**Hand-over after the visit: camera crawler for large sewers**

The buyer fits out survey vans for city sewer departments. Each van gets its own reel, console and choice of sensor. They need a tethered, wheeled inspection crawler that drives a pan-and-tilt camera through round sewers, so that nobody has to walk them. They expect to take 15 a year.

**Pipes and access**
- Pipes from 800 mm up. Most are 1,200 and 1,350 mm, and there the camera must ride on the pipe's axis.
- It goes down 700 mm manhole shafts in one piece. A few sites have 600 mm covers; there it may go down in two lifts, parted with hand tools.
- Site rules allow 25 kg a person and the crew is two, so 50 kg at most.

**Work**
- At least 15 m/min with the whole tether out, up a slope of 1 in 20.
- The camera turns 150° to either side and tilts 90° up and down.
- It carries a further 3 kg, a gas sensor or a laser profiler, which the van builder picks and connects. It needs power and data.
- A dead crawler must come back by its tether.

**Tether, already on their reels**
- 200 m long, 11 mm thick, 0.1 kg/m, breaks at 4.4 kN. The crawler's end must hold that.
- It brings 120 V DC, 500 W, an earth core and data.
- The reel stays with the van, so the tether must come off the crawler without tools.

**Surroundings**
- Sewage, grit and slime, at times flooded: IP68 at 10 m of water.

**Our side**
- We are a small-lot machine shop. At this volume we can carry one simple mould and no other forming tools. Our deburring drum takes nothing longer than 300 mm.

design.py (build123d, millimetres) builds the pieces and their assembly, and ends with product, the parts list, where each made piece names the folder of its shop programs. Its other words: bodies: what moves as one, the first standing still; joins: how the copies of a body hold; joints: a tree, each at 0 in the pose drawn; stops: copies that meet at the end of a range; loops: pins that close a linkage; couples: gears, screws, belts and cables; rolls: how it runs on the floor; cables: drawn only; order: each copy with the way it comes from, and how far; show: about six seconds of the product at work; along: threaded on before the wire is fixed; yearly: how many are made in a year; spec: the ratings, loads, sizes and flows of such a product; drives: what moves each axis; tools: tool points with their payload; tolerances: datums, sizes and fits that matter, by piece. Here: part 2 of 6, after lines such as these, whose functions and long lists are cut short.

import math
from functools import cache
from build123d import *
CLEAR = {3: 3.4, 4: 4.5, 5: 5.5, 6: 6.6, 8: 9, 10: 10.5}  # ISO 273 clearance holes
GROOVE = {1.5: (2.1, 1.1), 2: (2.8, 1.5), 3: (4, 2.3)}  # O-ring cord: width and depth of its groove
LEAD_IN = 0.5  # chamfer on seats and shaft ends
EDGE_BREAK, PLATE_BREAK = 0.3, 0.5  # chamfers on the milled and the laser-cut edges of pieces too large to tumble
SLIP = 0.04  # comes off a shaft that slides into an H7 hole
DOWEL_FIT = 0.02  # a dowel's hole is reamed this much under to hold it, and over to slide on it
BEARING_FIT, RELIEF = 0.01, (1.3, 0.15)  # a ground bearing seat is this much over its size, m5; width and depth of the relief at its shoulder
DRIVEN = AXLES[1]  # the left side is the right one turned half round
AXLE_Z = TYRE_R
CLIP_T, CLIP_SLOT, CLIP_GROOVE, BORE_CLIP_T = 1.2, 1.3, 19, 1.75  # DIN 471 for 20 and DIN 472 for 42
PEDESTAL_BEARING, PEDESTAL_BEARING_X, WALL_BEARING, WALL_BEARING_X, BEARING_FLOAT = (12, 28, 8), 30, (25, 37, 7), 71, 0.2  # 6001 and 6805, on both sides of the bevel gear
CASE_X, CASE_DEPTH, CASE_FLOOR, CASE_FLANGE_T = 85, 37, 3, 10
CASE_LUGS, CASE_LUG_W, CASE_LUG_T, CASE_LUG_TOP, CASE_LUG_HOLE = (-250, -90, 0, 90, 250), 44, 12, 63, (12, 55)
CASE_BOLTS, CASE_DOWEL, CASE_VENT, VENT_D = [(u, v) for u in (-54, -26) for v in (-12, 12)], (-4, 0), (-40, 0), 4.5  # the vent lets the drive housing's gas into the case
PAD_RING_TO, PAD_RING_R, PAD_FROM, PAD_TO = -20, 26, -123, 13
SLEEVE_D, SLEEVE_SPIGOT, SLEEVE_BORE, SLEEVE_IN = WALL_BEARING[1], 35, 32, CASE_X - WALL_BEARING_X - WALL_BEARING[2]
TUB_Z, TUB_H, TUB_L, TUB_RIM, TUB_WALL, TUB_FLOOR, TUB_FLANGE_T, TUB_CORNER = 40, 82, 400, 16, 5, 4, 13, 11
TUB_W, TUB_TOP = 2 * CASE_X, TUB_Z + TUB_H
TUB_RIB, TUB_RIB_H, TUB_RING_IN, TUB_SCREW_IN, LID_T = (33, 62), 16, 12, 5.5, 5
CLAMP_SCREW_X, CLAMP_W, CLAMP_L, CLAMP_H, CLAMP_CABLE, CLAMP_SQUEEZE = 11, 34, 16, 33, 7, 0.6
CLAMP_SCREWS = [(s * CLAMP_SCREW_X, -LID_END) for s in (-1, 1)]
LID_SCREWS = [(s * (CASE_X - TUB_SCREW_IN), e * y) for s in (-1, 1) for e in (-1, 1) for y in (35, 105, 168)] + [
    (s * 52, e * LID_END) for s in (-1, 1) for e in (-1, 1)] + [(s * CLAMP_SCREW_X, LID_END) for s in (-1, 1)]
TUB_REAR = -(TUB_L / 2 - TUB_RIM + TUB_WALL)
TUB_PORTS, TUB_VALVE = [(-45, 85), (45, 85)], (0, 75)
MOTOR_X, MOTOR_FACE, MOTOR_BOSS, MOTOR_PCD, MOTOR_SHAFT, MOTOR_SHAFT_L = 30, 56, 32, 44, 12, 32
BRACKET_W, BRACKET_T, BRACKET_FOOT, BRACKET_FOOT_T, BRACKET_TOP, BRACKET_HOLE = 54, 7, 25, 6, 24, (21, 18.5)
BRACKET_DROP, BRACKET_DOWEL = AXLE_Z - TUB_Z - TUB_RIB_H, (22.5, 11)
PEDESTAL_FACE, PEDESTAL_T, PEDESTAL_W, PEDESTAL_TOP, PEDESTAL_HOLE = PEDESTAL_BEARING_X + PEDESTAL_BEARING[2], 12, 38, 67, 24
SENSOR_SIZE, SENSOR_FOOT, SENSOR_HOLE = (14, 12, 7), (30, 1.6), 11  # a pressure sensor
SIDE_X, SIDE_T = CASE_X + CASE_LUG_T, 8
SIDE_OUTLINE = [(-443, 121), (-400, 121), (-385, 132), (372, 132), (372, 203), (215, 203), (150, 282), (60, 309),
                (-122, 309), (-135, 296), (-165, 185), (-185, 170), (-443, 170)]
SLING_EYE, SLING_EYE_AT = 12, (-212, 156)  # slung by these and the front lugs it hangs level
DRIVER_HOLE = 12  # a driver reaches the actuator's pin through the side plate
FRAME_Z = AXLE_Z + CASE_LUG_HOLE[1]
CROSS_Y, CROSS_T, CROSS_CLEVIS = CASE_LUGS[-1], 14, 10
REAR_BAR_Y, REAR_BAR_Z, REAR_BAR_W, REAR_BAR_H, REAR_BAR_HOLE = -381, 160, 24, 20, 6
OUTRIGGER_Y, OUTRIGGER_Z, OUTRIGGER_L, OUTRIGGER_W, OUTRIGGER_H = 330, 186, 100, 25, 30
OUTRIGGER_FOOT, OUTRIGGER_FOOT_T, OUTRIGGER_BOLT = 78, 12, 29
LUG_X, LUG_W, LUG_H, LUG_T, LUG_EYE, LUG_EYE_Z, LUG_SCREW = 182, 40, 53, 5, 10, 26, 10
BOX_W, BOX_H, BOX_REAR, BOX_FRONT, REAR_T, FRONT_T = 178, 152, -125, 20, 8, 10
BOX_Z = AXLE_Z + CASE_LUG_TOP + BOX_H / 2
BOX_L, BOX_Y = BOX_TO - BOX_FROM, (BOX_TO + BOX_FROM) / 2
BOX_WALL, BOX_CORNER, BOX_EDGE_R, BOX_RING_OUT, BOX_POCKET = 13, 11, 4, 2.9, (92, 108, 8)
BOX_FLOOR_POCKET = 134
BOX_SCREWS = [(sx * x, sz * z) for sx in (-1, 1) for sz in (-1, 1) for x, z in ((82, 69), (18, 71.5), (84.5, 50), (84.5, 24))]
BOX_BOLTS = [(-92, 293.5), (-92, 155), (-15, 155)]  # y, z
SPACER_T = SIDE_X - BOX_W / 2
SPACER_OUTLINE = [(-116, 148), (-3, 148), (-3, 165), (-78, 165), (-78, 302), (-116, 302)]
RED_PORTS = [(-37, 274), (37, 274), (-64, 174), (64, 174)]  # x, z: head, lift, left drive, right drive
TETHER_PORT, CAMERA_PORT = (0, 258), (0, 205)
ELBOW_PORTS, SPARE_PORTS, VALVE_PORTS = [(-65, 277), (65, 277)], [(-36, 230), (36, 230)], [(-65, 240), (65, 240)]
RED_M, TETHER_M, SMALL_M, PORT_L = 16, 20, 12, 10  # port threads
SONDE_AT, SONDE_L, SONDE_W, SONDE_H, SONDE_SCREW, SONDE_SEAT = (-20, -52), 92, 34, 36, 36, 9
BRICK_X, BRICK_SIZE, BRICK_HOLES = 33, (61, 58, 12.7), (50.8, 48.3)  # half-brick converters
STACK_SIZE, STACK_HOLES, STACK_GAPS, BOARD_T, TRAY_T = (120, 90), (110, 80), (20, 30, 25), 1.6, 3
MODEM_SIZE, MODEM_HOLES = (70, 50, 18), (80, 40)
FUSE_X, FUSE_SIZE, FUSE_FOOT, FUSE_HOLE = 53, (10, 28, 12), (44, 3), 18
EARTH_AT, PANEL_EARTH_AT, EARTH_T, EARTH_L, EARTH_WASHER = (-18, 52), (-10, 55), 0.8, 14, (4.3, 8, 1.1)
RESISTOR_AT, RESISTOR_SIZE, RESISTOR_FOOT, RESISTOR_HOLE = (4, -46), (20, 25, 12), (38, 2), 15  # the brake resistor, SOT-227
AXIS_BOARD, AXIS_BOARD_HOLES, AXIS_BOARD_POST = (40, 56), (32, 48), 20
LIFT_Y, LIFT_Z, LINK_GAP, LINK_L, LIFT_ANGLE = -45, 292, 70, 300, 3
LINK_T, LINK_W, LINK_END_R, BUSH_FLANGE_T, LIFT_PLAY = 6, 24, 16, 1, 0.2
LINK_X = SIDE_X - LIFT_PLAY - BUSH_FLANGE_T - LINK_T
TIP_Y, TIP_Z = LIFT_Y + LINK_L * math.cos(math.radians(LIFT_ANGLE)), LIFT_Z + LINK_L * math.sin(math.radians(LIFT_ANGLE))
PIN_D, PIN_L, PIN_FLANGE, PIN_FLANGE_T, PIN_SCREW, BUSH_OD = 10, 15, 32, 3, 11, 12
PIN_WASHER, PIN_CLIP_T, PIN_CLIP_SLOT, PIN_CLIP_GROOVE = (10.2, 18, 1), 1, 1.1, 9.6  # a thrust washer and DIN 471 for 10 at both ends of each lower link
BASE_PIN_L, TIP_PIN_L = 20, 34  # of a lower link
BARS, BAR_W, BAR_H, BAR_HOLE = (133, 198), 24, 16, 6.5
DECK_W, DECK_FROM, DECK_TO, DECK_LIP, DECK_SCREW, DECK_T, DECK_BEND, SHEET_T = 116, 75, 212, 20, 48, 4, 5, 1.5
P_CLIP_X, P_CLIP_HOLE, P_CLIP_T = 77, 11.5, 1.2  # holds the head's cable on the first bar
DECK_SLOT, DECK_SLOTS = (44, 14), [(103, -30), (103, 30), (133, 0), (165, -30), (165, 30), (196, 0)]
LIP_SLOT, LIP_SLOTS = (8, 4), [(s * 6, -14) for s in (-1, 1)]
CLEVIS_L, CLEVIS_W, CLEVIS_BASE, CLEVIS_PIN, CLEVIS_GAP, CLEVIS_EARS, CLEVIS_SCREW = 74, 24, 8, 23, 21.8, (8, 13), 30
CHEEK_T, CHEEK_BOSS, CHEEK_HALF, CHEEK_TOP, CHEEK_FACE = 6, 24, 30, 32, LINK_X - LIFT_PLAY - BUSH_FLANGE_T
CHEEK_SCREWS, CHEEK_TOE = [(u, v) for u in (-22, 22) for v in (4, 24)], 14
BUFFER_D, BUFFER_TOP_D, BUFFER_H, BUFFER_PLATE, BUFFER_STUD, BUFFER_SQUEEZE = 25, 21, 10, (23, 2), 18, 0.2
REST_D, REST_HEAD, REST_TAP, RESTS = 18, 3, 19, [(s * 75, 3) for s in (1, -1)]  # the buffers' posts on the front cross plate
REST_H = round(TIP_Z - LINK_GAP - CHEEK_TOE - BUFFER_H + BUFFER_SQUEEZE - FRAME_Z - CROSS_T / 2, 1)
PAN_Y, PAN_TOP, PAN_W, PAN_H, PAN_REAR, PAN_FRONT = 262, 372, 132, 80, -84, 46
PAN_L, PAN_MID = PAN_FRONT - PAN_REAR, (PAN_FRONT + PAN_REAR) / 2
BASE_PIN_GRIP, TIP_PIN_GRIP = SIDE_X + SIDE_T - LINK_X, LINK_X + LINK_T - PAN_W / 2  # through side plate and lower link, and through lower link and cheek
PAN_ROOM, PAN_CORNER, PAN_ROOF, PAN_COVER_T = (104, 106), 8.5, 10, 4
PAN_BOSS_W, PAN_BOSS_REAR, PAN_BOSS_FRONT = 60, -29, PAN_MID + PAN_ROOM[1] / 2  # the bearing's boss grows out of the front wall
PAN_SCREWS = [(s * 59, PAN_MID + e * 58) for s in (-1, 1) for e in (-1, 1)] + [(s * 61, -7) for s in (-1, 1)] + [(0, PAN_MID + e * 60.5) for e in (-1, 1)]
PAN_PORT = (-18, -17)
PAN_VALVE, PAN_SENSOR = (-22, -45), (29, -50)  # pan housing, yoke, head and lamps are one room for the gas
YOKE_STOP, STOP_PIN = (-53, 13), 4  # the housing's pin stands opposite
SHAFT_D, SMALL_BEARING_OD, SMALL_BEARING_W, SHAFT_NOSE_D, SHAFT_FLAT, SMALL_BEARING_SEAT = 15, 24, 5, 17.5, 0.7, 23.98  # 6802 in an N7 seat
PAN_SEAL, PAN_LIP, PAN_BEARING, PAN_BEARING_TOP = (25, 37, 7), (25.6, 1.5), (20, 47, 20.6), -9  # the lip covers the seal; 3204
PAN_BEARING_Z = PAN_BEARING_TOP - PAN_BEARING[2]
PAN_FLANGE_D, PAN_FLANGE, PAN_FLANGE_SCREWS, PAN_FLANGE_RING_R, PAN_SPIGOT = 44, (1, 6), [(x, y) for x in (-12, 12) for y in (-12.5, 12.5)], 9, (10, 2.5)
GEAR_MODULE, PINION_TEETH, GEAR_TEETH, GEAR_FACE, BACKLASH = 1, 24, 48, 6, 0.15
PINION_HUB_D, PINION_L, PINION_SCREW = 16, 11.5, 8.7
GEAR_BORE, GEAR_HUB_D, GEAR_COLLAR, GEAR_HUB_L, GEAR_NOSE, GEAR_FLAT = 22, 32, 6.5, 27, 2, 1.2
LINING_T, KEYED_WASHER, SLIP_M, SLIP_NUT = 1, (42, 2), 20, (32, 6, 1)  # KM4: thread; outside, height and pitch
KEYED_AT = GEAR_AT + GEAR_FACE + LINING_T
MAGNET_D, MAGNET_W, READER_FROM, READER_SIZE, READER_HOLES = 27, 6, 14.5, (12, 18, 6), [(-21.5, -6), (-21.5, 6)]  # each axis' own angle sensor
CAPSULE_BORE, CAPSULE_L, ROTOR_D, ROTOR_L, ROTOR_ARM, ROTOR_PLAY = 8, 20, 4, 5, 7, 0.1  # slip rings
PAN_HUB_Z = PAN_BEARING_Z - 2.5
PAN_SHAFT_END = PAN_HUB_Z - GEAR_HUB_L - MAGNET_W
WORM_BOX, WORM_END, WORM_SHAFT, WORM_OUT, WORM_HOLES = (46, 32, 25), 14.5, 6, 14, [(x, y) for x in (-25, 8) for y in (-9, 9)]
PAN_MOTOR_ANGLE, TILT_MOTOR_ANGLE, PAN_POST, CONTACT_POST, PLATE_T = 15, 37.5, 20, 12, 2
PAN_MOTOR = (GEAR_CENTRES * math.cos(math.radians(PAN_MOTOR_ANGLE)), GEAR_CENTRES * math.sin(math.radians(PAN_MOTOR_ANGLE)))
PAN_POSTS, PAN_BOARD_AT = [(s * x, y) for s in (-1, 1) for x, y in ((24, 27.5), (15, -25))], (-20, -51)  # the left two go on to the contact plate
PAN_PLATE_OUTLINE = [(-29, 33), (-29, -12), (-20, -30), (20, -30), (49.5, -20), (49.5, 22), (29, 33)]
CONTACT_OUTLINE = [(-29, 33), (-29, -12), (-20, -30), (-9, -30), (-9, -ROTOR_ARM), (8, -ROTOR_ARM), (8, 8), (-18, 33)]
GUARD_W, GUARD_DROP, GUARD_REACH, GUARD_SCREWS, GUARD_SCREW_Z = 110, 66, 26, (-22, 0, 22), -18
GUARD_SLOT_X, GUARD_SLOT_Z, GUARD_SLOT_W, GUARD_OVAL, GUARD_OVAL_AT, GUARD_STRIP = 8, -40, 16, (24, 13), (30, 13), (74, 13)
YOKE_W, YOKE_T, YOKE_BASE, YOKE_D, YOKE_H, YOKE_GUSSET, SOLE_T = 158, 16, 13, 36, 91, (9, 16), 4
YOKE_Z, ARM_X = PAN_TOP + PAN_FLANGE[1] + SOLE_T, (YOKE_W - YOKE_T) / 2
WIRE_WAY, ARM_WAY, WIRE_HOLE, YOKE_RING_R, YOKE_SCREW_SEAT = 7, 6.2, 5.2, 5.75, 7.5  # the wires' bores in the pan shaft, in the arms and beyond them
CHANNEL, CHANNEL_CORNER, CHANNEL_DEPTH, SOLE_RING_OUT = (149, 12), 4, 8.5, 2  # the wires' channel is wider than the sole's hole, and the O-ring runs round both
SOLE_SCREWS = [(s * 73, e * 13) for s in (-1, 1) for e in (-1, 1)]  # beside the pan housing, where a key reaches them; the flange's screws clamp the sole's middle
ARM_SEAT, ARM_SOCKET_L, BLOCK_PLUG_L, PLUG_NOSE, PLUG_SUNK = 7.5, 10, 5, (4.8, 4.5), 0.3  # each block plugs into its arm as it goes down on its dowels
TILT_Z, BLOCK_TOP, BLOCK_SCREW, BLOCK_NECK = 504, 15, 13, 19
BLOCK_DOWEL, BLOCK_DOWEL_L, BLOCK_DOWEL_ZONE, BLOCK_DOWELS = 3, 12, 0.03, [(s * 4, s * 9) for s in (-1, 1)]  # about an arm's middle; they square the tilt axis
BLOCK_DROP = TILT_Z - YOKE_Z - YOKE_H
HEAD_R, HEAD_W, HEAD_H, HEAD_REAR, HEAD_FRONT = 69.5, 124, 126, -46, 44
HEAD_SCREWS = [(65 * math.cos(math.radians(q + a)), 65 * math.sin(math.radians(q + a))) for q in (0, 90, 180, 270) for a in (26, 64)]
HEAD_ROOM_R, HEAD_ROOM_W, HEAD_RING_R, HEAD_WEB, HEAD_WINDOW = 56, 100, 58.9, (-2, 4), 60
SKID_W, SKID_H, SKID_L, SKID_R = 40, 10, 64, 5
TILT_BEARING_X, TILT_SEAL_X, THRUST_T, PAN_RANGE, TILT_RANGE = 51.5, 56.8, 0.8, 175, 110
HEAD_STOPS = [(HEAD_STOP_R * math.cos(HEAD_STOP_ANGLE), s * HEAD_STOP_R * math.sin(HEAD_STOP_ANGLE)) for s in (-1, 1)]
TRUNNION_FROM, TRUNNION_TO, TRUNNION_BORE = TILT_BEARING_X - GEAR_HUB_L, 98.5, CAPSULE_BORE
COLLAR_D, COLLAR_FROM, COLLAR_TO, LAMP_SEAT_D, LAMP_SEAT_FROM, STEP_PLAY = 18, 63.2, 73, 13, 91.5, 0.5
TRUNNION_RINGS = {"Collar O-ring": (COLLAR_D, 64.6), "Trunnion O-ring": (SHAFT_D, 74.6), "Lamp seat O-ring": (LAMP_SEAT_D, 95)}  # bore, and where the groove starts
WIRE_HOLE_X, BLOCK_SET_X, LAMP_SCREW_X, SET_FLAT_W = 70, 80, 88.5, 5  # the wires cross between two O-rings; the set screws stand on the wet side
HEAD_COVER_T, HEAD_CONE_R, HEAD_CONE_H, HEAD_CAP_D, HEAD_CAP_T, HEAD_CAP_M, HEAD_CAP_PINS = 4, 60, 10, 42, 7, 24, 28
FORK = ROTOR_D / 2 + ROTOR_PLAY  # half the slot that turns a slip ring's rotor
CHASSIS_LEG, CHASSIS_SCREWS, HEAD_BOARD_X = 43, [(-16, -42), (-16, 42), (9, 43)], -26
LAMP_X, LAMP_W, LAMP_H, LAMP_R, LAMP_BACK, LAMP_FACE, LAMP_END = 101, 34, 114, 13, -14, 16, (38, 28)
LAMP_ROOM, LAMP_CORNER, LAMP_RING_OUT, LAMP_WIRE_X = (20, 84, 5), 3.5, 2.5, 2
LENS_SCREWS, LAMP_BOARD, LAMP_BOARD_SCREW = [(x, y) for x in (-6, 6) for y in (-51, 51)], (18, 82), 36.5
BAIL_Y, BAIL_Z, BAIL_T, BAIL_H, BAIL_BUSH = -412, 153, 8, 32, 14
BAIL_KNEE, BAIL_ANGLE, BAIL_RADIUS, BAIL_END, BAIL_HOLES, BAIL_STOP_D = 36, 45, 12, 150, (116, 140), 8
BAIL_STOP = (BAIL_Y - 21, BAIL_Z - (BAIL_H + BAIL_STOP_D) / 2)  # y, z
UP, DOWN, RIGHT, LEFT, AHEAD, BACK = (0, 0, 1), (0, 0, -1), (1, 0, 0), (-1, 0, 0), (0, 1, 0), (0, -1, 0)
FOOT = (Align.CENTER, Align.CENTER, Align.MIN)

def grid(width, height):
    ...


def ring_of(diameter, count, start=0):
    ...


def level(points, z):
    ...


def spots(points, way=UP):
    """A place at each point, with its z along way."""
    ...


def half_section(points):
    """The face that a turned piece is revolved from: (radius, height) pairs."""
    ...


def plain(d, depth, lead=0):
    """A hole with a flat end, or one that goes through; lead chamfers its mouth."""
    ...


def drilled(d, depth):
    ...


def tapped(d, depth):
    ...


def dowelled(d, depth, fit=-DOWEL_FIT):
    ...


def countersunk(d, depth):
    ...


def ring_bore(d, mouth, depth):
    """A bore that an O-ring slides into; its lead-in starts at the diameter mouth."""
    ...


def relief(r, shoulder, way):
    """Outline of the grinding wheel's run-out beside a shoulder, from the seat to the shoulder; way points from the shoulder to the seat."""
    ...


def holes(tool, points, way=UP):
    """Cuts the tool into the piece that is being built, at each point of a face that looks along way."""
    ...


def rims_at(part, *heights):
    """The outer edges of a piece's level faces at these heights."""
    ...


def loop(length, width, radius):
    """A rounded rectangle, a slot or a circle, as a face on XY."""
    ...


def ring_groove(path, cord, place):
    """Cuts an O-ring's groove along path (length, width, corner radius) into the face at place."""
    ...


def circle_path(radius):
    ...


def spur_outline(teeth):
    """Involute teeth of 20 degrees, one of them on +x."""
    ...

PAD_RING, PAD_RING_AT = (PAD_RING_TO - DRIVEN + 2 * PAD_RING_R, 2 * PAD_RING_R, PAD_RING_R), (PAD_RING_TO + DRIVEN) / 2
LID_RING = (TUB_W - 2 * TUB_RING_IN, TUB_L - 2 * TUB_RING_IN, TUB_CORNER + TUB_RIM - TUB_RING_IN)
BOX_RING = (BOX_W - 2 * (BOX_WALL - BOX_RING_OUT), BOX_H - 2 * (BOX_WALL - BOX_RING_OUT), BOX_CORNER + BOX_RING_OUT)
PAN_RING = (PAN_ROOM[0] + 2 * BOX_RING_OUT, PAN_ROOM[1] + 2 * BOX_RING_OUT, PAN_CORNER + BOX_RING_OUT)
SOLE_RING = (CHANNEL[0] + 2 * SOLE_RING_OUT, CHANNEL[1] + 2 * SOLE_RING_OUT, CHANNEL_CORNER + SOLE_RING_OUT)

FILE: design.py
@cache
def make_drive_housing():
    room_w, room_l, axis = TUB_W - 2 * TUB_RIM, TUB_L - 2 * TUB_RIM, AXLE_Z - TUB_Z
    wall_x = room_w / 2 + TUB_WALL
    with BuildPart() as tub:
        with BuildSketch() as walls:
            RectangleRounded(2 * wall_x, room_l + 2 * TUB_WALL, TUB_CORNER + TUB_WALL)
            with Locations(*[(s * CASE_X / 2, s * (PAD_FROM + PAD_TO) / 2) for s in (-1, 1)]):
                Rectangle(CASE_X, PAD_TO - PAD_FROM)  # pads for the side cases
            fillet([v for v in walls.vertices() if abs(abs(v.X) - wall_x) < 0.01 and abs(v.Y) < -PAD_FROM + 1], 10.5)
        extrude(amount=TUB_H - TUB_FLANGE_T)
        with BuildSketch(Plane.XY.offset(TUB_H)):
            RectangleRounded(TUB_W, TUB_L, TUB_CORNER + TUB_RIM)
        extrude(amount=-TUB_FLANGE_T)
        chamfer(rims_at(tub, 0, TUB_H), EDGE_BREAK)
        with BuildSketch(Plane.XY.offset(TUB_RIB_H)):
            RectangleRounded(room_w, room_l, TUB_CORNER)
        extrude(amount=TUB_H, mode=Mode.SUBTRACT)
        pedestal = PEDESTAL_FACE - PEDESTAL_T / 2
        with BuildSketch(Plane.XY.offset(TUB_FLOOR)) as floor:  # two ribs stay for the motor brackets
            RectangleRounded(room_w, 2 * TUB_RIB[0], TUB_CORNER)
            with Locations(*[(0, s * (room_l / 2 + TUB_RIB[1]) / 2) for s in (-1, 1)]):
                RectangleRounded(room_w, room_l / 2 - TUB_RIB[1], TUB_CORNER)
            with Locations(*[(s * pedestal, s * (DRIVEN - TUB_RIB[0]) / 2) for s in (-1, 1)]):
                Rectangle(PEDESTAL_T, -DRIVEN - TUB_RIB[0], mode=Mode.SUBTRACT)  # each pedestal's foot runs into its rib
            fillet([v for v in floor.vertices() if abs(abs(v.Y) - TUB_RIB[1]) < 0.01 and abs(abs(v.X) - pedestal) < PEDESTAL_T], 10.5)
        extrude(amount=TUB_RIB_H, mode=Mode.SUBTRACT)
        with Locations(*[(s * pedestal, s * DRIVEN, TUB_FLOOR) for s in (-1, 1)]):
            Box(PEDESTAL_T, PEDESTAL_W, PEDESTAL_TOP - TUB_FLOOR, align=FOOT)
        holes(tapped(3, 6), [(pedestal, DRIVEN + e * SENSOR_HOLE, PEDESTAL_TOP) for e in (-1, 1)])
        holes(dowelled(4, 5), [(s * (MOTOR_X + e * BRACKET_DOWEL[0]), s * (DRIVEN + MOTOR_FACE - BRACKET_DOWEL[1]), TUB_RIB_H) for s in (-1, 1) for e in (-1, 1)])
        ring_groove(LID_RING, 3, Pos(0, 0, TUB_H))
        holes(tapped(5, 9), level(LID_SCREWS + CLAMP_SCREWS, TUB_H))
        holes(tapped(5, 11.5), [(s * (MOTOR_X + e * BRACKET_HOLE[0]), s * (DRIVEN + MOTOR_FACE - BRACKET_HOLE[1]), TUB_RIB_H) for s in (-1, 1) for e in (-1, 1)])
        for s in (-1, 1):
            way, on = (s, 0, 0), lambda u, v: (s * CASE_X, s * u, axis + v)
            ring_groove(PAD_RING, 2, Location(Plane(origin=on(PAD_RING_AT, 0), x_dir=AHEAD, z_dir=way)))
            holes(plain(SLEEVE_D, CASE_X - WALL_BEARING_X + BEARING_FLOAT, LEAD_IN), [on(DRIVEN, 0)], way)
            holes(plain(SLEEVE_BORE + 1, TUB_RIM), [on(DRIVEN, 0)], way)
            for tool in (plain(PEDESTAL_BEARING[1], PEDESTAL_BEARING[2] + BEARING_FLOAT, LEAD_IN), plain(PEDESTAL_HOLE, PEDESTAL_T)):
                holes(tool, [(s * PEDESTAL_FACE, s * DRIVEN, axis)], way)
            holes(plain(VENT_D, TUB_RIM), [on(*CASE_VENT)], way)
            holes(plain(6, TUB_RIM), [on(*p) for p in CASE_BOLTS], way)
            holes(dowelled(6, 9), [on(*CASE_DOWEL)], way)
        holes(plain(RED_M, TUB_WALL), [(x, TUB_REAR, z - TUB_Z) for x, z in TUB_PORTS], BACK)
        holes(plain(SMALL_M, TUB_WALL), [(TUB_VALVE[0], TUB_REAR, TUB_VALVE[1] - TUB_Z)], BACK)
    return tub.part


@cache
def make_drive_lid():
    with BuildPart() as lid:
        with BuildSketch():
            RectangleRounded(TUB_W - 1, TUB_L, TUB_CORNER + TUB_RIM)
            with Locations(*LID_SCREWS, *CLAMP_SCREWS):
                Circle(CLEAR[5] / 2, mode=Mode.SUBTRACT)
        extrude(amount=LID_T)
        chamfer(rims_at(lid, 0, LID_T), PLATE_BREAK)
    return lid.part


@cache
def make_motor_bracket():
    """z is the motor's axis; the motor's face lies on z = 0."""
    with BuildPart() as bracket:
        with BuildSketch() as plate:
            with Locations((0, (BRACKET_TOP - BRACKET_DROP) / 2)):
                Rectangle(BRACKET_W, BRACKET_TOP + BRACKET_DROP)
            fillet(plate.vertices().group_by(Axis.Y)[-1], 8)
        extrude(amount=BRACKET_T)
        with Locations((0, BRACKET_FOOT_T / 2 - BRACKET_DROP, 0)):
            Box(BRACKET_W, BRACKET_FOOT_T, BRACKET_FOOT, align=FOOT)
        holes(plain(MOTOR_BOSS + 0.1, BRACKET_T, LEAD_IN), [(0, 0, 0)], DOWN)
        holes(plain(CLEAR[5], BRACKET_T), level(ring_of(MOTOR_PCD, 4, 45), 0), DOWN)
        holes(plain(CLEAR[5], BRACKET_FOOT_T), [(s * BRACKET_HOLE[0], -BRACKET_DROP, BRACKET_HOLE[1]) for s in (-1, 1)], BACK)
        holes(plain(4 + DOWEL_FIT, BRACKET_FOOT_T), [(s * BRACKET_DOWEL[0], -BRACKET_DROP, BRACKET_DOWEL[1]) for s in (-1, 1)], BACK)
    return bracket.part


@cache
def make_cable_clamp():
    """y is up, z runs along the cables; it presses two of them, one over the other, onto the lid."""
    with BuildPart() as clamp:
        with BuildSketch(Plane.XY.offset(-CLAMP_L / 2)):
            with Locations((0, CLAMP_H / 2)):
                RectangleRounded(CLAMP_W, CLAMP_H, 1.5)
            SlotOverall(2 * (2 * CLAMP_CABLE - CLAMP_SQUEEZE), CLAMP_CABLE, rotation=90, mode=Mode.SUBTRACT)
        extrude(amount=CLAMP_L)
        holes(plain(CLEAR[5], CLAMP_H), [(s * CLAMP_SCREW_X, CLAMP_H, 0) for s in (-1, 1)], AHEAD)
    return clamp.part


# ================================================================ frame
@cache
def make_side_plate():
    """x and y of the flat are y and z of the vehicle."""
    pivots = [(LIFT_Y, LIFT_Z), (LIFT_Y, LIFT_Z - LINK_GAP)]
    with BuildPart() as plate:
        with BuildSketch() as flat:
            Polygon(*SIDE_OUTLINE, align=None)
            fillet(flat.vertices(), 6)
            with Locations(SLING_EYE_AT):
                Circle(SLING_EYE / 2, mode=Mode.SUBTRACT)
            with Locations((CROSS_Y + CROSS_CLEVIS, FRAME_Z + CROSS_T / 2 + CLEVIS_PIN)):
                Circle(DRIVER_HOLE / 2, mode=Mode.SUBTRACT)
        extrude(amount=SIDE_T)
        chamfer(plate.edges().filter_by(Plane.XY), PLATE_BREAK)
        for d, points in (
                (CLEAR[6], [(u + s * CASE_LUG_HOLE[0], FRAME_Z) for u in CASE_LUGS for s in (-1, 1)] + BOX_BOLTS + [(REAR_BAR_Y + s * REAR_BAR_HOLE, REAR_BAR_Z) for s in (-1, 1)]),
                (CLEAR[8], [(OUTRIGGER_Y + s * OUTRIGGER_BOLT, OUTRIGGER_Z) for s in (-1, 1)]),
                (PIN_D, pivots), (4, [(y + s * PIN_SCREW, z) for y, z in pivots for s in (-1, 1)]),
                (BAIL_BUSH, [(BAIL_Y, BAIL_Z)]), (BAIL_STOP_D - DOWEL_FIT, [BAIL_STOP])):
            holes(plain(d, SIDE_T), level(points, SIDE_T))
    return plate.part


@cache
def make_spacer_plate():
    with BuildPart() as plate:
        with BuildSketch() as flat:
            Polygon(*SPACER_OUTLINE, align=None)
            fillet(flat.vertices(), 4)
            with Locations(*BOX_BOLTS):
                Circle(CLEAR[6] / 2, mode=Mode.SUBTRACT)
        extrude(amount=SPACER_T)
    return plate.part


def cross_bar(length, width, height, screw, apart, depth, through=()):
    """A bar along x with two tapped holes in each end; through: (diameter, points) on its top."""
    with BuildPart() as bar:
        Box(length, width, height)
        for s in (-1, 1):
            holes(tapped(screw, depth), [(s * length / 2, e * apart, 0) for e in (-1, 1)], (s, 0, 0))
        for d, points in through:
            holes(plain(d, height), level(points, height / 2))
    return bar.part


@cache
def make_cross_plate():
    return cross_bar(TUB_W, CASE_LUG_W, CROSS_T, 6, CASE_LUG_HOLE[0], 12)


@cache
def make_front_cross_plate():
    return cross_bar(TUB_W, CASE_LUG_W, CROSS_T, 6, CASE_LUG_HOLE[0], 12, [(6, [(s * CLEVIS_SCREW, CROSS_CLEVIS) for s in (-1, 1)]), (CLEAR[6], RESTS)])


@cache
def make_rear_bar():
    return cross_bar(2 * SIDE_X, REAR_BAR_W, REAR_BAR_H, 6, REAR_BAR_HOLE, 14)


@cache
def make_outrigger():
    """x runs outward from the side plate."""
    with BuildPart() as arm:
        with BuildSketch(Plane.XY.offset(-OUTRIGGER_H / 2)) as plan:
            Rectangle(OUTRIGGER_FOOT_T, OUTRIGGER_FOOT, align=(Align.MIN, Align.CENTER))
            Rectangle(OUTRIGGER_L, OUTRIGGER_W, align=(Align.MIN, Align.CENTER))
            fillet([v for v in plan.vertices() if abs(v.X - OUTRIGGER_FOOT_T) < 0.01 and abs(v.Y) < OUTRIGGER_W], 6)
            fillet([v for v in plan.vertices() if v.X > OUTRIGGER_L - 1 or v.X > 1 and abs(v.Y) > OUTRIGGER_BOLT], 1.5)
        extrude(amount=OUTRIGGER_H)
        holes(plain(CLEAR[8], OUTRIGGER_FOOT_T), [(0, s * OUTRIGGER_BOLT, 0) for s in (-1, 1)], LEFT)
        holes(plain(6, OUTRIGGER_W), [(LUG_X - SIDE_X - SIDE_T + s * LUG_SCREW, OUTRIGGER_W / 2, 0) for s in (-1, 1)], AHEAD)
    return arm.part


@cache
def make_lifting_lug():
    half, low = LUG_W / 2, -OUTRIGGER_H / 2
    with BuildPart() as lug:
        with BuildSketch() as flat:
            Polygon((-half, low), (half, low), (half, 20), (11, low + LUG_H), (-11, low + LUG_H), (-half, 20), align=None)
            fillet(flat.vertices().group_by(Axis.Y)[-1] + flat.vertices().group_by(Axis.Y)[1], 8)
            fillet(flat.vertices().group_by(Axis.Y)[0], 2)
            with Locations((0, LUG_EYE_Z)):
                Circle(LUG_EYE / 2, mode=Mode.SUBTRACT)
        extrude(amount=LUG_T)
        holes(countersunk(6, LUG_T), [(s * LUG_SCREW, 0, LUG_T) for s in (-1, 1)])
    return lug.part


# ================================================================ electronics housing; y is up, z points to the rear
@cache
def make_electronics_housing():
    """The lands inside its O-rings stay bare, as do those of both plates, which earth it."""
    with BuildPart() as box:
        with BuildSketch():
            RectangleRounded(BOX_W, BOX_H, BOX_EDGE_R)
            RectangleRounded(BOX_W - 2 * BOX_WALL, BOX_H - 2 * BOX_WALL, BOX_CORNER, mode=Mode.SUBTRACT)
        extrude(amount=BOX_L / 2, both=True)
        for s in (-1, 1):
            ring_groove(BOX_RING, 2, Location(Plane(origin=(0, 0, s * BOX_L / 2), x_dir=RIGHT, z_dir=(0, 0, s))))
            holes(tapped(4, 9.5), level(BOX_SCREWS, s * BOX_L / 2), (0, 0, s))
            with BuildSketch(Plane(origin=(s * BOX_W / 2, 0, 0), x_dir=UP, z_dir=(s, 0, 0))):
                RectangleRounded(*BOX_POCKET[:2], BOX_CORNER)
            extrude(amount=-BOX_POCKET[2], mode=Mode.SUBTRACT)
            holes(tapped(6, 16), [(s * BOX_W / 2, z - BOX_Z, BOX_Y - y) for y, z in BOX_BOLTS], (s, 0, 0))
        with BuildSketch(Plane.XZ.offset(BOX_H / 2)):
            RectangleRounded(BOX_FLOOR_POCKET, BOX_POCKET[0], BOX_CORNER)
        extrude(amount=-BOX_POCKET[2], mode=Mode.SUBTRACT)
        holes(tapped(4, 9), [(SONDE_AT[0] + s * SONDE_SCREW, BOX_H / 2, BOX_Y - SONDE_AT[1]) for s in (-1, 1)], AHEAD)
        holes(plain(6.6, BOX_WALL), [(SONDE_AT[0], BOX_H / 2, BOX_Y - SONDE_AT[1])], AHEAD)
    return box.part


def end_plate(thickness, features):
    with BuildPart() as plate:
        with BuildSketch():
            RectangleRounded(BOX_W, BOX_H, BOX_EDGE_R)
        extrude(amount=thickness)
        holes(plain(CLEAR[4], thickness), level(BOX_SCREWS, thickness))
        for tool, points in features:
            holes(tool, level(points, thickness))
    return plate.part


@cache
def make_connector_plate():
    """The ports' threads and the face round the earth's screw stay bare."""
    ports = ((RED_M, RED_PORTS + [CAMERA_PORT]), (TETHER_M, [TETHER_PORT]), (SMALL_M, ELBOW_PORTS + SPARE_PORTS + VALVE_PORTS))
    with BuildPart() as plate:
        add(end_plate(REAR_T, [(plain(d, REAR_T), [(x, z - BOX_Z) for x, z in points]) for d, points in ports]))
        holes(tapped(4, 5.2), [(*PANEL_EARTH_AT, 0)], DOWN)
    return plate.part


@cache
def make_front_plate():
    return end_plate(FRONT_T, [(tapped(3, 7), grid(*STACK_HOLES) + [(s * BRICK_X + x, y) for s in (-1, 1) for x, y in grid(*BRICK_HOLES)]),
                               (tapped(3, 7), [(RESISTOR_AT[0] + s * RESISTOR_HOLE, RESISTOR_AT[1]) for s in (-1, 1)]),
                               (tapped(4, 6), [EARTH_AT])])  # the face round the earth's screw stays bare


def card(size, thickness, points, d=3.2, radius=4, slots=()):
    """A circuit board or tray with its screw holes; slots: (x, y, length, width)."""
    with BuildPart() as board:
        with BuildSketch():
            RectangleRounded(*size, radius)
            with Locations(*points):
                Circle(d / 2, mode=Mode.SUBTRACT)
            for x, y, length, width in slots:
                with Locations((x, y)):
                    add(loop(length, width, width / 2), mode=Mode.SUBTRACT)
        extrude(amount=thickness)
    return board.part


@cache
def make_electronics_tray():
    with BuildPart() as tray:
        add(card(STACK_SIZE, TRAY_T, grid(*STACK_HOLES), CLEAR[3], slots=[(0, s * 35, 80, 10) for s in (-1, 1)]))
        holes(plain(3, TRAY_T), level(grid(*MODEM_HOLES) + [(FUSE_X, s * FUSE_HOLE) for s in (-1, 1)], TRAY_T))
    return tray.part


@cache
def make_drive_board():
    return card(STACK_SIZE, BOARD_T, grid(*STACK_HOLES))


@cache
def make_control_board():
    return card(STACK_SIZE, BOARD_T, grid(*STACK_HOLES))


@cache
def make_axis_board():
    return card(AXIS_BOARD, BOARD_T, grid(*AXIS_BOARD_HOLES), radius=3)


@cache
def make_lamp_board():
    return card(LAMP_BOARD, BOARD_T, [(0, s * LAMP_BOARD_SCREW) for s in (-1, 1)], radius=3, slots=[(LAMP_WIRE_X, 0, 4, 4)])


# ================================================================ lift
def link(bar_holes):
    """The base pivot is the origin; z = LINK_T is the outer face."""
    with BuildPart() as bar:
        with BuildSketch() as flat:
            with Locations((0, 0), (LINK_L, 0)):
                Circle(LINK_END_R)
            Rectangle(LINK_L, LINK_W, align=(Align.MIN, Align.CENTER))
            fillet([v for v in flat.vertices() if abs(abs(v.Y) - LINK_W / 2) < 0.01], 12)
        extrude(amount=LINK_T)
        chamfer(rims_at(bar, 0, LINK_T), PLATE_BREAK)
        holes(plain(BUSH_OD, LINK_T), [(0, 0, LINK_T)])
        holes(plain(PIN_D, LINK_T), [(LINK_L, 0, LINK_T)])
        holes(plain(4, LINK_T), [(LINK_L + s * PIN_SCREW, 0, LINK_T) for s in (-1, 1)])
        if bar_holes:
            holes(countersunk(5, LINK_T), [(u + s * BAR_HOLE, 0, LINK_T) for u in BARS for s in (-1, 1)])
    return bar.part


@cache
def make_upper_link():
    return link(True)


@cache
def make_lower_link():
    return link(False)


def flanged_pin(length, grip=None):
    """With a grip, it has a circlip's groove beyond that and a washer."""
    r, flange, clip, groove = (PIN_D - SLIP) / 2, PIN_FLANGE / 2, PIN_CLIP_GROOVE / 2, []
    if grip:
        z = -grip - PIN_WASHER[2] - LIFT_PLAY
        groove = [(r, z - PIN_CLIP_SLOT), (clip, z - PIN_CLIP_SLOT), (clip, z), (r, z)]
    with BuildPart() as pin:
        revolve(half_section([(0, -length), (r - LEAD_IN, -length), (r, 1 - length), *groove, (r, 0), (flange, 0), (flange, PIN_FLANGE_T - LEAD_IN), (flange - LEAD_IN, PIN_FLANGE_T),
                              (0, PIN_FLANGE_T)]), Axis.Z)
        holes(plain(CLEAR[4], PIN_FLANGE_T), [(s * PIN_SCREW, 0, PIN_FLANGE_T) for s in (-1, 1)])
    return pin.part


@cache
def make_lift_pin():
    return flanged_pin(PIN_L)


@cache
def make_lower_base_pin():
    return flanged_pin(BASE_PIN_L, BASE_PIN_GRIP)


@cache
def make_lower_tip_pin():
    return flanged_pin(TIP_PIN_L, TIP_PIN_GRIP)


@cache
def make_rest_post():
    r, head = REST_D / 2, BUFFER_D / 2
    with BuildPart() as post:
        revolve(half_section([(0, 0), (r - LEAD_IN, 0), (r, LEAD_IN), (r, REST_H - REST_HEAD - head + r), (head, REST_H - REST_HEAD), (head, REST_H), (0, REST_H)]), Axis.Z)
        holes(tapped(6, REST_TAP), [(0, 0, REST_H)])
        holes(tapped(6, REST_TAP), [(0, 0, 0)], DOWN)
    return post.part


@cache
def make_link_bar():
    return cross_bar(2 * LINK_X, BAR_W, BAR_H, 5, BAR_HOLE, 12, [(6, [(s * CLEVIS_SCREW, 0) for s in (-1, 1)]), (4, [(s * x, 0) for s in (-1, 1) for x in (DECK_SCREW, P_CLIP_X - P_CLIP_HOLE)])])


def bent_angle(width, along, down, thickness, radius):
    """A sheet angle across x: its top lies on z = 0 and runs along +y, its leg hangs behind y = 0."""
    with BuildPart() as angle:
        with BuildSketch(Plane.YZ) as section:
            Polygon((0, 0), (0, -down), (-thickness, -down), (-thickness, thickness), (along, thickness), (along, 0), align=None)
            fillet([v for v in section.vertices() if abs(v.X) + abs(v.Y) < 0.01], radius)
            fillet([v for v in section.vertices() if abs(v.X + thickness) + abs(v.Y - thickness) < 0.01], radius + thickness)
        extrude(amount=width / 2, both=True)
    return angle.part


@cache
def make_lift_deck():
    with BuildPart() as deck:
        add(bent_angle(DECK_W, DECK_TO - DECK_FROM, DECK_LIP, DECK_T, DECK_BEND))
        with BuildSketch():
            with Locations(*[(x, u - DECK_FROM) for u, x in DECK_SLOTS]):
                SlotOverall(*DECK_SLOT)
            with Locations(*[(s * DECK_SCREW, u - DECK_FROM) for u in BARS for s in (-1, 1)]):
                Circle(CLEAR[4] / 2)
        extrude(amount=DECK_T, mode=Mode.SUBTRACT)
        with BuildSketch(Plane.XZ):
            with Locations(*LIP_SLOTS):
                SlotOverall(*LIP_SLOT)
        extrude(amount=DECK_T, mode=Mode.SUBTRACT)
    return deck.part


@cache
def make_clevis():
    """The pin runs along x; the ear at +x is tapped for it."""
    left, right = [CLEVIS_GAP / 2 + ear for ear in CLEVIS_EARS]
    with BuildPart() as clevis:
        with BuildSketch(Plane.YZ.offset(-left)) as ear:
            Rectangle(CLEVIS_W, CLEVIS_PIN + 11, align=(Align.CENTER, Align.MIN))
            fillet(ear.vertices().group_by(Axis.Y)[-1], 11)
        extrude(amount=left + right)
        Box(CLEVIS_GAP, CLEVIS_W, 2 * CLEVIS_PIN, align=FOOT, mode=Mode.SUBTRACT)
        Box(CLEVIS_L, CLEVIS_W, CLEVIS_BASE, align=FOOT)
        holes(plain(CLEAR[6], CLEVIS_BASE), [(s * CLEVIS_SCREW, 0, 0) for s in (-1, 1)], DOWN)
        holes(plain(10 + DOWEL_FIT, CLEVIS_EARS[0]), [(-left, 0, CLEVIS_PIN)], LEFT)
        holes(plain(8, CLEVIS_EARS[1]), [(right, 0, CLEVIS_PIN)], RIGHT)
    return clevis.part


@cache
def make_carrier_cheek():
    """The upper pivot is the origin; z runs outward."""
    height, toe = CHEEK_FACE - PAN_W / 2, CHEEK_TOE
    with BuildPart() as cheek:
        with BuildSketch() as flat:
            Polygon((-CHEEK_HALF, CHEEK_TOP), (-CHEEK_HALF, -8), (-toe, -LINK_GAP - toe), (toe, -LINK_GAP - toe), (CHEEK_HALF, -8), (CHEEK_HALF, CHEEK_TOP), align=None)
            fillet(flat.vertices(), 6)
        extrude(amount=CHEEK_T)
        with BuildSketch() as bosses:
            with Locations((0, -LINK_GAP)):
                Rectangle(CHEEK_BOSS, toe, align=(Align.CENTER, Align.MAX))  # stands on the buffer
            fillet(bosses.vertices().group_by(Axis.Y)[0], 3)
            with Locations((0, 0), (0, -LINK_GAP)):
                Circle(CHEEK_BOSS / 2)
        extrude(amount=height)
        holes(plain(BUSH_OD, height, LEAD_IN), [(0, 0, height), (0, -LINK_GAP, height)])
        holes(plain(CLEAR[5], CHEEK_T), level(CHEEK_SCREWS, CHEEK_T))
    return cheek.part

# ================================================================ pan unit; the origin is on the pan axis, in the housing's top
@cache
def make_pan_housing():
    with BuildPart() as housing:
        with BuildSketch():
            with Locations((0, PAN_MID)):
                RectangleRounded(PAN_W, PAN_L, 4)
        extrude(amount=-PAN_H)
        with BuildSketch(Plane.XY.offset(PAN_BEARING_Z)):
            with Locations((0, PAN_MID)):
                RectangleRounded(*PAN_ROOM, PAN_CORNER)
        extrude(amount=-PAN_H, mode=Mode.SUBTRACT)
        with BuildSketch(Plane.XY.offset(-PAN_ROOF)) as round_boss:
            with Locations((0, PAN_MID)):
                RectangleRounded(*PAN_ROOM, PAN_CORNER)
            with Locations((0, PAN_BOSS_REAR)):
                Rectangle(PAN_BOSS_W, PAN_L, align=(Align.CENTER, Align.MIN), mode=Mode.SUBTRACT)
            fillet([v for v in round_boss.vertices() if abs(abs(v.X) - PAN_BOSS_W / 2) < 0.01], PAN_CORNER)
        extrude(amount=-PAN_H, mode=Mode.SUBTRACT)
        for tool in (plain(PAN_BEARING[1], PAN_BEARING[2], LEAD_IN), plain(PAN_SEAL[1], -PAN_BEARING_Z - PAN_LIP[1]), plain(PAN_LIP[0], -PAN_BEARING_Z)):
            holes(tool, [(0, 0, PAN_BEARING_Z)], DOWN)
        holes(dowelled(STOP_PIN, 5), [(-YOKE_STOP[0], -YOKE_STOP[1], 0)])
        ring_groove(PAN_RING, 2, Location(Plane(origin=(0, PAN_MID, -PAN_H), x_dir=RIGHT, z_dir=DOWN)))
        holes(tapped(4, 9.5), level(PAN_SCREWS, -PAN_H), DOWN)
        holes(tapped(3, 7), level(PAN_POSTS, PAN_BEARING_Z), DOWN)
        holes(tapped(3, 7), level([(PAN_BOARD_AT[0] + y, PAN_BOARD_AT[1] + x) for x, y in grid(*AXIS_BOARD_HOLES)], -PAN_ROOF), DOWN)
        holes(tapped(3, 7), [(PAN_SENSOR[0] + s * SENSOR_HOLE, PAN_SENSOR[1], -PAN_ROOF) for s in (-1, 1)], DOWN)
        holes(plain(SMALL_M, PAN_FRONT - PAN_BOSS_FRONT), [(PAN_VALVE[0], PAN_FRONT, PAN_VALVE[1])], AHEAD)
        for s in (-1, 1):
            holes(tapped(5, 9.5), [(s * PAN_W / 2, TIP_Y - PAN_Y + u, TIP_Z - PAN_TOP + v) for u, v in CHEEK_SCREWS], (s, 0, 0))
        holes(plain(SMALL_M, (PAN_W - PAN_ROOM[0]) / 2), [(-PAN_W / 2, *PAN_PORT)], LEFT)
        holes(tapped(4, 8), [(x, PAN_REAR, GUARD_SCREW_Z) for x in GUARD_SCREWS], BACK)
    return housing.part


@cache
def make_pan_cover():
    return card((PAN_W, PAN_L), PAN_COVER_T, [(x, y - PAN_MID) for x, y in PAN_SCREWS], CLEAR[4])


@cache
def make_pan_guard():
    """Its top stands one thickness above the housing."""
    with BuildPart() as guard:
        add(bent_angle(GUARD_W, GUARD_REACH, GUARD_DROP + SHEET_T, SHEET_T, SHEET_T))
        with BuildSketch():
            with Locations(*[(s * GUARD_OVAL_AT[0], GUARD_OVAL_AT[1]) for s in (-1, 1)]):
                SlotOverall(*GUARD_OVAL)
        extrude(amount=SHEET_T, mode=Mode.SUBTRACT)
        with BuildSketch(Plane.XZ):
            with Locations(*[(s * GUARD_W / 2, GUARD_SLOT_Z - SHEET_T) for s in (-1, 1)]):
                SlotOverall(GUARD_W - 2 * GUARD_SLOT_X, GUARD_SLOT_W)
            with Locations(*[(x, GUARD_SCREW_Z - SHEET_T) for x in GUARD_SCREWS]):
                Circle(CLEAR[4] / 2)
        extrude(amount=SHEET_T, mode=Mode.SUBTRACT)
    return guard.part


@cache
def make_guard_strip():
    return card(GUARD_STRIP, SHEET_T, [(x, 0) for x in GUARD_SCREWS], CLEAR[4], 2)


@cache
def make_pan_shaft():
    """The seal runs on hard chrome; the slip ring sits in the lower end."""
    r, clip, slip, land, flange = (PAN_BEARING[0] + BEARING_FIT) / 2, CLIP_GROOVE / 2, (SHAFT_D - SLIP) / 2, PAN_SEAL[0] / 2, PAN_FLANGE_D / 2
    (under, over), spigot, top, neck = PAN_FLANGE, PAN_SPIGOT[0] / 2, PAN_FLANGE[1] + PAN_SPIGOT[1], (PAN_BEARING[0] - SLIP) / 2
    with BuildPart() as shaft:
        revolve(half_section([(0, PAN_SHAFT_END), (slip - LEAD_IN, PAN_SHAFT_END), (slip, PAN_SHAFT_END + LEAD_IN), (slip, PAN_HUB_Z), (neck, PAN_HUB_Z), (neck, PAN_BEARING_Z - CLIP_SLOT),
                              (clip, PAN_BEARING_Z - CLIP_SLOT), (clip, PAN_BEARING_Z), (neck, PAN_BEARING_Z), (r, PAN_BEARING_Z + 1), *relief(r, PAN_BEARING_TOP, -1),
                              (land - LEAD_IN, PAN_BEARING_TOP), (land, PAN_BEARING_TOP + 1), *relief(land, under, -1), (flange, under), (flange, over),
                              (spigot, over), (spigot, top - LEAD_IN), (spigot - LEAD_IN, top), (0, top)]), Axis.Z)
        holes(plain(WIRE_WAY, top - PAN_SHAFT_END, LEAD_IN), [(0, 0, top)])
        holes(plain(CAPSULE_BORE, CAPSULE_L, LEAD_IN), [(0, 0, PAN_SHAFT_END)], DOWN)
        ring_groove(circle_path(PAN_FLANGE_RING_R), 2, Pos(0, 0, over))
        holes(plain(4, over - under), level(PAN_FLANGE_SCREWS, over))
        with Locations(*[(0, SHAFT_FLAT - SHAFT_D / 2 - 2, z) for z in (PAN_HUB_Z - GEAR_COLLAR / 2, PAN_SHAFT_END + MAGNET_W / 2)]):
            Box(SHAFT_D, 4, 6, mode=Mode.SUBTRACT)  # flats for the screws of gear hub and magnet
    return shaft.part


@cache
def make_bearing_plate():
    """It holds the pan bearing's outer ring in its seat."""
    with BuildPart() as plate:
        with BuildSketch():
            with Locations((0, (PAN_BOSS_REAR + PAN_BOSS_FRONT) / 2 - 0.75)):
                RectangleRounded(PAN_BOSS_W, PAN_BOSS_FRONT - PAN_BOSS_REAR + 0.5, 3)
            Circle(PAN_BEARING[1] / 2 - 3, mode=Mode.SUBTRACT)
            with Locations(*PAN_POSTS):
                Circle(CLEAR[3] / 2, mode=Mode.SUBTRACT)
        extrude(amount=PLATE_T)
    return plate.part


@cache
def make_spur_gear():
    with BuildPart() as gear:
        extrude(spur_outline(GEAR_TEETH), GEAR_FACE, dir=UP)
        holes(plain(GEAR_BORE, GEAR_FACE, 0.3), [(0, 0, GEAR_FACE)])
    return gear.part


@cache
def make_gear_hub():
    """The gear turns on it between two linings; a nut sets the disc spring that presses them against the collar."""
    seat, screw, collar, nose, step, end = (GEAR_BORE - SLIP) / 2, SLIP_M / 2, GEAR_HUB_D / 2, SHAFT_NOSE_D / 2, KEYED_AT - LEAD_IN, GEAR_HUB_L - GEAR_NOSE
    with BuildPart() as hub:
        revolve(half_section([(0, 0), (collar, 0), (collar, GEAR_COLLAR), (seat, GEAR_COLLAR), (seat, step - 0.3), (seat - 0.3, step), (screw, step), (screw, end - LEAD_IN), (screw - LEAD_IN, end),
                              (nose, end), (nose, GEAR_HUB_L), (0, GEAR_HUB_L)]), Axis.Z)
        holes(plain(SHAFT_D, GEAR_HUB_L, 0.3), [(0, 0, 0)], DOWN)
        holes(plain(4, collar - SHAFT_D / 2 + 1), [(collar, 0, GEAR_COLLAR / 2)], RIGHT)
        with Locations((0, SLIP_M - GEAR_FLAT, step)):
            Box(SLIP_M, SLIP_M, GEAR_HUB_L, align=FOOT, mode=Mode.SUBTRACT)  # flat for the keyed washer
    return hub.part


@cache
def make_keyed_washer():
    """It turns with the hub, so that a slipping gear can't work the nut."""
    with BuildPart() as washer:
        with BuildSketch():
            Circle(KEYED_WASHER[0] / 2)
            Circle(SLIP_M / 2 + 0.15, mode=Mode.SUBTRACT)
            with Locations((0, SLIP_M / 2 - GEAR_FLAT + 0.15)):
                Rectangle(SLIP_M, 3, align=(Align.CENTER, Align.MIN))
        extrude(amount=KEYED_WASHER[1])
    return washer.part


@cache
def make_spur_pinion():
    with BuildPart() as pinion:
        extrude(spur_outline(PINION_TEETH), GEAR_FACE, dir=UP)
        Cylinder(PINION_HUB_D / 2, PINION_L, align=FOOT)
        holes(plain(WORM_SHAFT + DOWEL_FIT, PINION_L, 0.3), [(0, 0, PINION_L)])
        holes(plain(3, PINION_HUB_D / 2 - 2), [(PINION_HUB_D / 2, 0, PINION_SCREW)], RIGHT)
    return pinion.part


@cache
def make_pan_motor_plate():
    with BuildPart() as plate:
        with BuildSketch() as flat:
            Polygon(*PAN_PLATE_OUTLINE, align=None)
            fillet(flat.vertices(), 3)
            with Locations(*PAN_POSTS, *[(PAN_MOTOR[0] + y, PAN_MOTOR[1] + x) for x, y in WORM_HOLES]):
                Circle(CLEAR[3] / 2, mode=Mode.SUBTRACT)
            with Locations(PAN_MOTOR):
                Circle(5.5, mode=Mode.SUBTRACT)
            Circle(SLIP_NUT[0] / 2 + 1.5, mode=Mode.SUBTRACT)
        extrude(amount=PLATE_T)
    return plate.part


@cache
def make_contact_plate():
    """It carries the pan's angle sensor, and its fork holds the slip ring's rotor."""
    with BuildPart() as plate:
        with BuildSketch() as flat:
            Polygon(*CONTACT_OUTLINE, align=None)
            fillet(flat.vertices(), 2)
            with Locations((0, -ROTOR_ARM)):
                SlotCenterToCenter(2 * ROTOR_ARM, 2 * FORK, rotation=90, mode=Mode.SUBTRACT)
            with Locations(*PAN_POSTS[:2], *READER_HOLES):
                Circle(CLEAR[3] / 2, mode=Mode.SUBTRACT)
        extrude(amount=PLATE_T)
    return plate.part


# ================================================================ yoke, head and lamps
@cache
def make_yoke():
    outer, inner, (run, rise) = YOKE_W / 2, YOKE_W / 2 - YOKE_T, YOKE_GUSSET
    with BuildPart() as yoke:
        with BuildSketch(Plane.XZ) as front:
            Polygon((-outer, 0), (outer, 0), (outer, YOKE_H), (inner, YOKE_H), (inner, YOKE_BASE + rise), (inner - run, YOKE_BASE),
                    (run - inner, YOKE_BASE), (-inner, YOKE_BASE + rise), (-inner, YOKE_H), (-outer, YOKE_H), align=None)
            fillet([v for v in front.vertices() if 1 < v.Y < YOKE_H - 1], 5.5)
        extrude(amount=YOKE_D / 2, both=True)
        with BuildSketch():
            RectangleRounded(*CHANNEL, CHANNEL_CORNER)
        extrude(amount=CHANNEL_DEPTH, mode=Mode.SUBTRACT)
        ring_groove(SOLE_RING, 1.5, Location(Plane(origin=(0, 0, 0), x_dir=RIGHT, z_dir=DOWN)))
        for s in (-1, 1):
            ring_groove(circle_path(YOKE_RING_R), 1.5, Pos(s * ARM_X, 0, YOKE_H))
        for tool in (plain(ARM_WAY, YOKE_H), plain(ARM_SEAT, PLUG_SUNK + ARM_SOCKET_L)):
            holes(tool, [(s * ARM_X, 0, YOKE_H) for s in (-1, 1)])
        holes(dowelled(BLOCK_DOWEL, BLOCK_DOWEL_L / 2), [(s * ARM_X + x, y, YOKE_H) for s in (-1, 1) for x, y in BLOCK_DOWELS])
        holes(tapped(4, 10), [(s * ARM_X, e * BLOCK_SCREW, YOKE_H) for s in (-1, 1) for e in (-1, 1)])
        holes(plain(CLEAR[4], YOKE_BASE), level(PAN_FLANGE_SCREWS, YOKE_BASE))
        holes(plain(8, YOKE_BASE - YOKE_SCREW_SEAT), level(PAN_FLANGE_SCREWS, YOKE_BASE))
        holes(tapped(3, 7.5), level(SOLE_SCREWS, 0), DOWN)
        holes(dowelled(STOP_PIN, 6), [(*YOKE_STOP, 0)], DOWN)
    return yoke.part


@cache
def make_yoke_sole():
    with BuildPart() as sole:
        with BuildSketch():
            RectangleRounded(YOKE_W, YOKE_D, 1)
            Circle(PAN_SPIGOT[0] / 2 + 0.15, mode=Mode.SUBTRACT)
            for d, points in ((CLEAR[4], PAN_FLANGE_SCREWS + [YOKE_STOP]), (CLEAR[3], SOLE_SCREWS)):
                with Locations(*points):
                    Circle(d / 2, mode=Mode.SUBTRACT)
        extrude(amount=SOLE_T)
    return sole.part


@cache
def make_trunnion_block():
    """z is the tilt axis, from the inner face; y is up. The lamp stands against its neck."""
    inner, middle, seat = ARM_X - YOKE_T / 2, YOKE_T / 2, SHAFT_D + DOWEL_FIT
    length = LAMP_X - LAMP_W / 2 - inner
    with BuildPart() as block:
        with BuildSketch() as flat:
            with Locations((0, (BLOCK_TOP - BLOCK_DROP) / 2)):
                Rectangle(YOKE_D, BLOCK_TOP + BLOCK_DROP)
            fillet(flat.vertices().group_by(Axis.Y)[-1], 1)
        extrude(amount=YOKE_T)
        with BuildSketch():
            Circle(BLOCK_NECK / 2)
            Rectangle(BLOCK_NECK, BLOCK_TOP, align=(Align.CENTER, Align.MIN))
        extrude(amount=length)
        holes(ring_bore(COLLAR_D, COLLAR_D + 2 * LEAD_IN, COLLAR_TO - inner), [(0, 0, 0)], DOWN)
        holes(ring_bore(seat, seat + 2 * LEAD_IN, length), [(0, 0, COLLAR_TO - inner)], DOWN)
        holes(plain(CLEAR[4], BLOCK_TOP + BLOCK_DROP), [(s * BLOCK_SCREW, BLOCK_TOP, middle) for s in (-1, 1)], AHEAD)
        holes(plain(5, BLOCK_TOP), [(0, BLOCK_TOP, BLOCK_SET_X - inner)], AHEAD)
        holes(plain(WIRE_HOLE, BLOCK_DROP), [(0, -BLOCK_DROP, WIRE_HOLE_X - inner)], BACK)
        holes(plain(ARM_SEAT, PLUG_SUNK + BLOCK_PLUG_L), [(0, -BLOCK_DROP, middle)], BACK)
        holes(dowelled(BLOCK_DOWEL, BLOCK_DOWEL_L / 2 + 1, DOWEL_FIT), [(y, -BLOCK_DROP, middle + x) for x, y in BLOCK_DOWELS], BACK)
    return block.part


@cache
def make_trunnion():
    """z is the distance from the head's middle, y is up. The seal runs on hard chrome."""
    r, bore, collar, end, (wide, deep) = (SHAFT_D - DOWEL_FIT) / 2, TRUNNION_BORE / 2, (COLLAR_D - SLIP) / 2, (LAMP_SEAT_D - SLIP) / 2, GROOVE[1.5]
    with BuildPart() as trunnion:
        revolve(half_section([(bore, TRUNNION_FROM), (r - LEAD_IN, TRUNNION_FROM), (r, TRUNNION_FROM + 1), *relief(r, COLLAR_FROM, -1), (collar, COLLAR_FROM), (collar, COLLAR_TO - 0.3),
                              (collar - 0.3, COLLAR_TO), (r, COLLAR_TO), (r, LAMP_SEAT_FROM - 0.3), (r - 0.3, LAMP_SEAT_FROM), (end, LAMP_SEAT_FROM),
                              (end, TRUNNION_TO - LEAD_IN), (end - LEAD_IN, TRUNNION_TO), (bore, TRUNNION_TO)]), Axis.Z)
        with BuildSketch(Plane.XZ):
            with Locations(*[(d / 2, z) for d, z in TRUNNION_RINGS.values()]):
                Rectangle(2 * deep, wide, align=(Align.CENTER, Align.MIN))
        revolve(axis=Axis.Z, mode=Mode.SUBTRACT)
        flat = SHAFT_D / 2 - SHAFT_FLAT + 2
        with Locations((0, flat, BLOCK_SET_X)):
            Box(SHAFT_D, 4, SET_FLAT_W, mode=Mode.SUBTRACT)  # flat for the block's screw
        for z, width in ((TRUNNION_FROM + MAGNET_W / 2, MAGNET_W), (LAMP_SCREW_X, SET_FLAT_W)):
            with Locations(*[(s * flat, 0, z) for s in (-1, 1)]):
                Box(4, SHAFT_D, width, mode=Mode.SUBTRACT)  # and for those of gear hub or magnet, and of a lamp, on either side
        holes(plain(WIRE_HOLE, collar), [(0, -collar, WIRE_HOLE_X)], BACK)
    return trunnion.part


def head_outline():
    with BuildSketch(mode=Mode.PRIVATE) as outline:
        Circle(HEAD_R)
        Rectangle(HEAD_W, HEAD_H, mode=Mode.INTERSECT)
    return outline.sketch


@cache
def make_head_shell():
    """x is the tilt axis, y is up, z points to the rear."""
    with BuildPart() as shell:
        with BuildSketch(Plane.XY.offset(-HEAD_FRONT)):
            add(head_outline())
        extrude(amount=HEAD_FRONT - HEAD_REAR)
        with BuildSketch(Plane.XY.offset(-HEAD_FRONT)):
            with Locations((0, -HEAD_H / 2)):
                RectangleRounded(SKID_W, 2 * SKID_H, SKID_R)
        extrude(amount=SKID_L)
        for start, end in ((-HEAD_FRONT, -HEAD_WEB[1]), (-HEAD_WEB[0], -HEAD_REAR)):
            with BuildSketch(Plane.XY.offset(start)) as room:
                Circle(HEAD_ROOM_R)
                Rectangle(HEAD_ROOM_W, 2 * HEAD_R, mode=Mode.INTERSECT)
                fillet([v for v in room.vertices() if abs(v.Y) > 1], 12)
            extrude(amount=end - start, mode=Mode.SUBTRACT)
        with BuildSketch():
            RectangleRounded(HEAD_ROOM_W, HEAD_WINDOW, 8.5)
        extrude(amount=20, both=True, mode=Mode.SUBTRACT)
        for z, way in ((-HEAD_REAR, UP), (-HEAD_FRONT, DOWN)):
            ring_groove(circle_path(HEAD_RING_R), 2, spots([(0, 0, z)], way)[0])
            holes(tapped(3, 7.5), level(HEAD_SCREWS, z), way)
        holes(plain(3, HEAD_WEB[1] - HEAD_WEB[0]), level(CHASSIS_SCREWS, -HEAD_WEB[0]))
        for s in (-1, 1):
            holes(plain(SMALL_BEARING_SEAT, HEAD_W / 2 - TILT_BEARING_X, LEAD_IN), [(s * HEAD_W / 2, 0, 0)], (s, 0, 0))
            holes(plain(21, (HEAD_W - HEAD_ROOM_W) / 2), [(s * HEAD_W / 2, 0, 0)], (s, 0, 0))
        holes(dowelled(STOP_PIN, 6), [(-HEAD_W / 2, *at) for at in HEAD_STOPS], LEFT)
    return shell.part


@cache
def make_head_cover():
    top, neck = HEAD_COVER_T + HEAD_CONE_H, HEAD_CAP_M / 2
    with BuildPart() as cover:
        revolve(half_section([(52, 0), (HEAD_R, 0), (HEAD_R, HEAD_COVER_T), (HEAD_CONE_R, HEAD_COVER_T), (HEAD_CAP_D / 2 + 1, top), (15, top),
                              (15, top - GROOVE[2][1]), (neck, top - GROOVE[2][1]), (neck, 6), (20, 6)]), Axis.Z)
        extrude(head_outline(), top, mode=Mode.INTERSECT)
        holes(plain(CLEAR[3], HEAD_COVER_T), level(HEAD_SCREWS, HEAD_COVER_T))
    return cover.part


@cache
def make_head_cap():
    r, neck = HEAD_CAP_D / 2, HEAD_CAP_M / 2
    with BuildPart() as cap:
        revolve(half_section([(0, -9), (neck - 1, -9), (neck, -8), (neck, -2.5), (neck - 1.1, -2.5), (neck - 1.1, 0), (r, 0), (r, HEAD_CAP_T - 2), (r - 2, HEAD_CAP_T), (0, HEAD_CAP_T)]), Axis.Z)
        holes(drilled(3, 3), level(ring_of(HEAD_CAP_PINS, 2), HEAD_CAP_T))  # for a pin spanner
    return cap.part
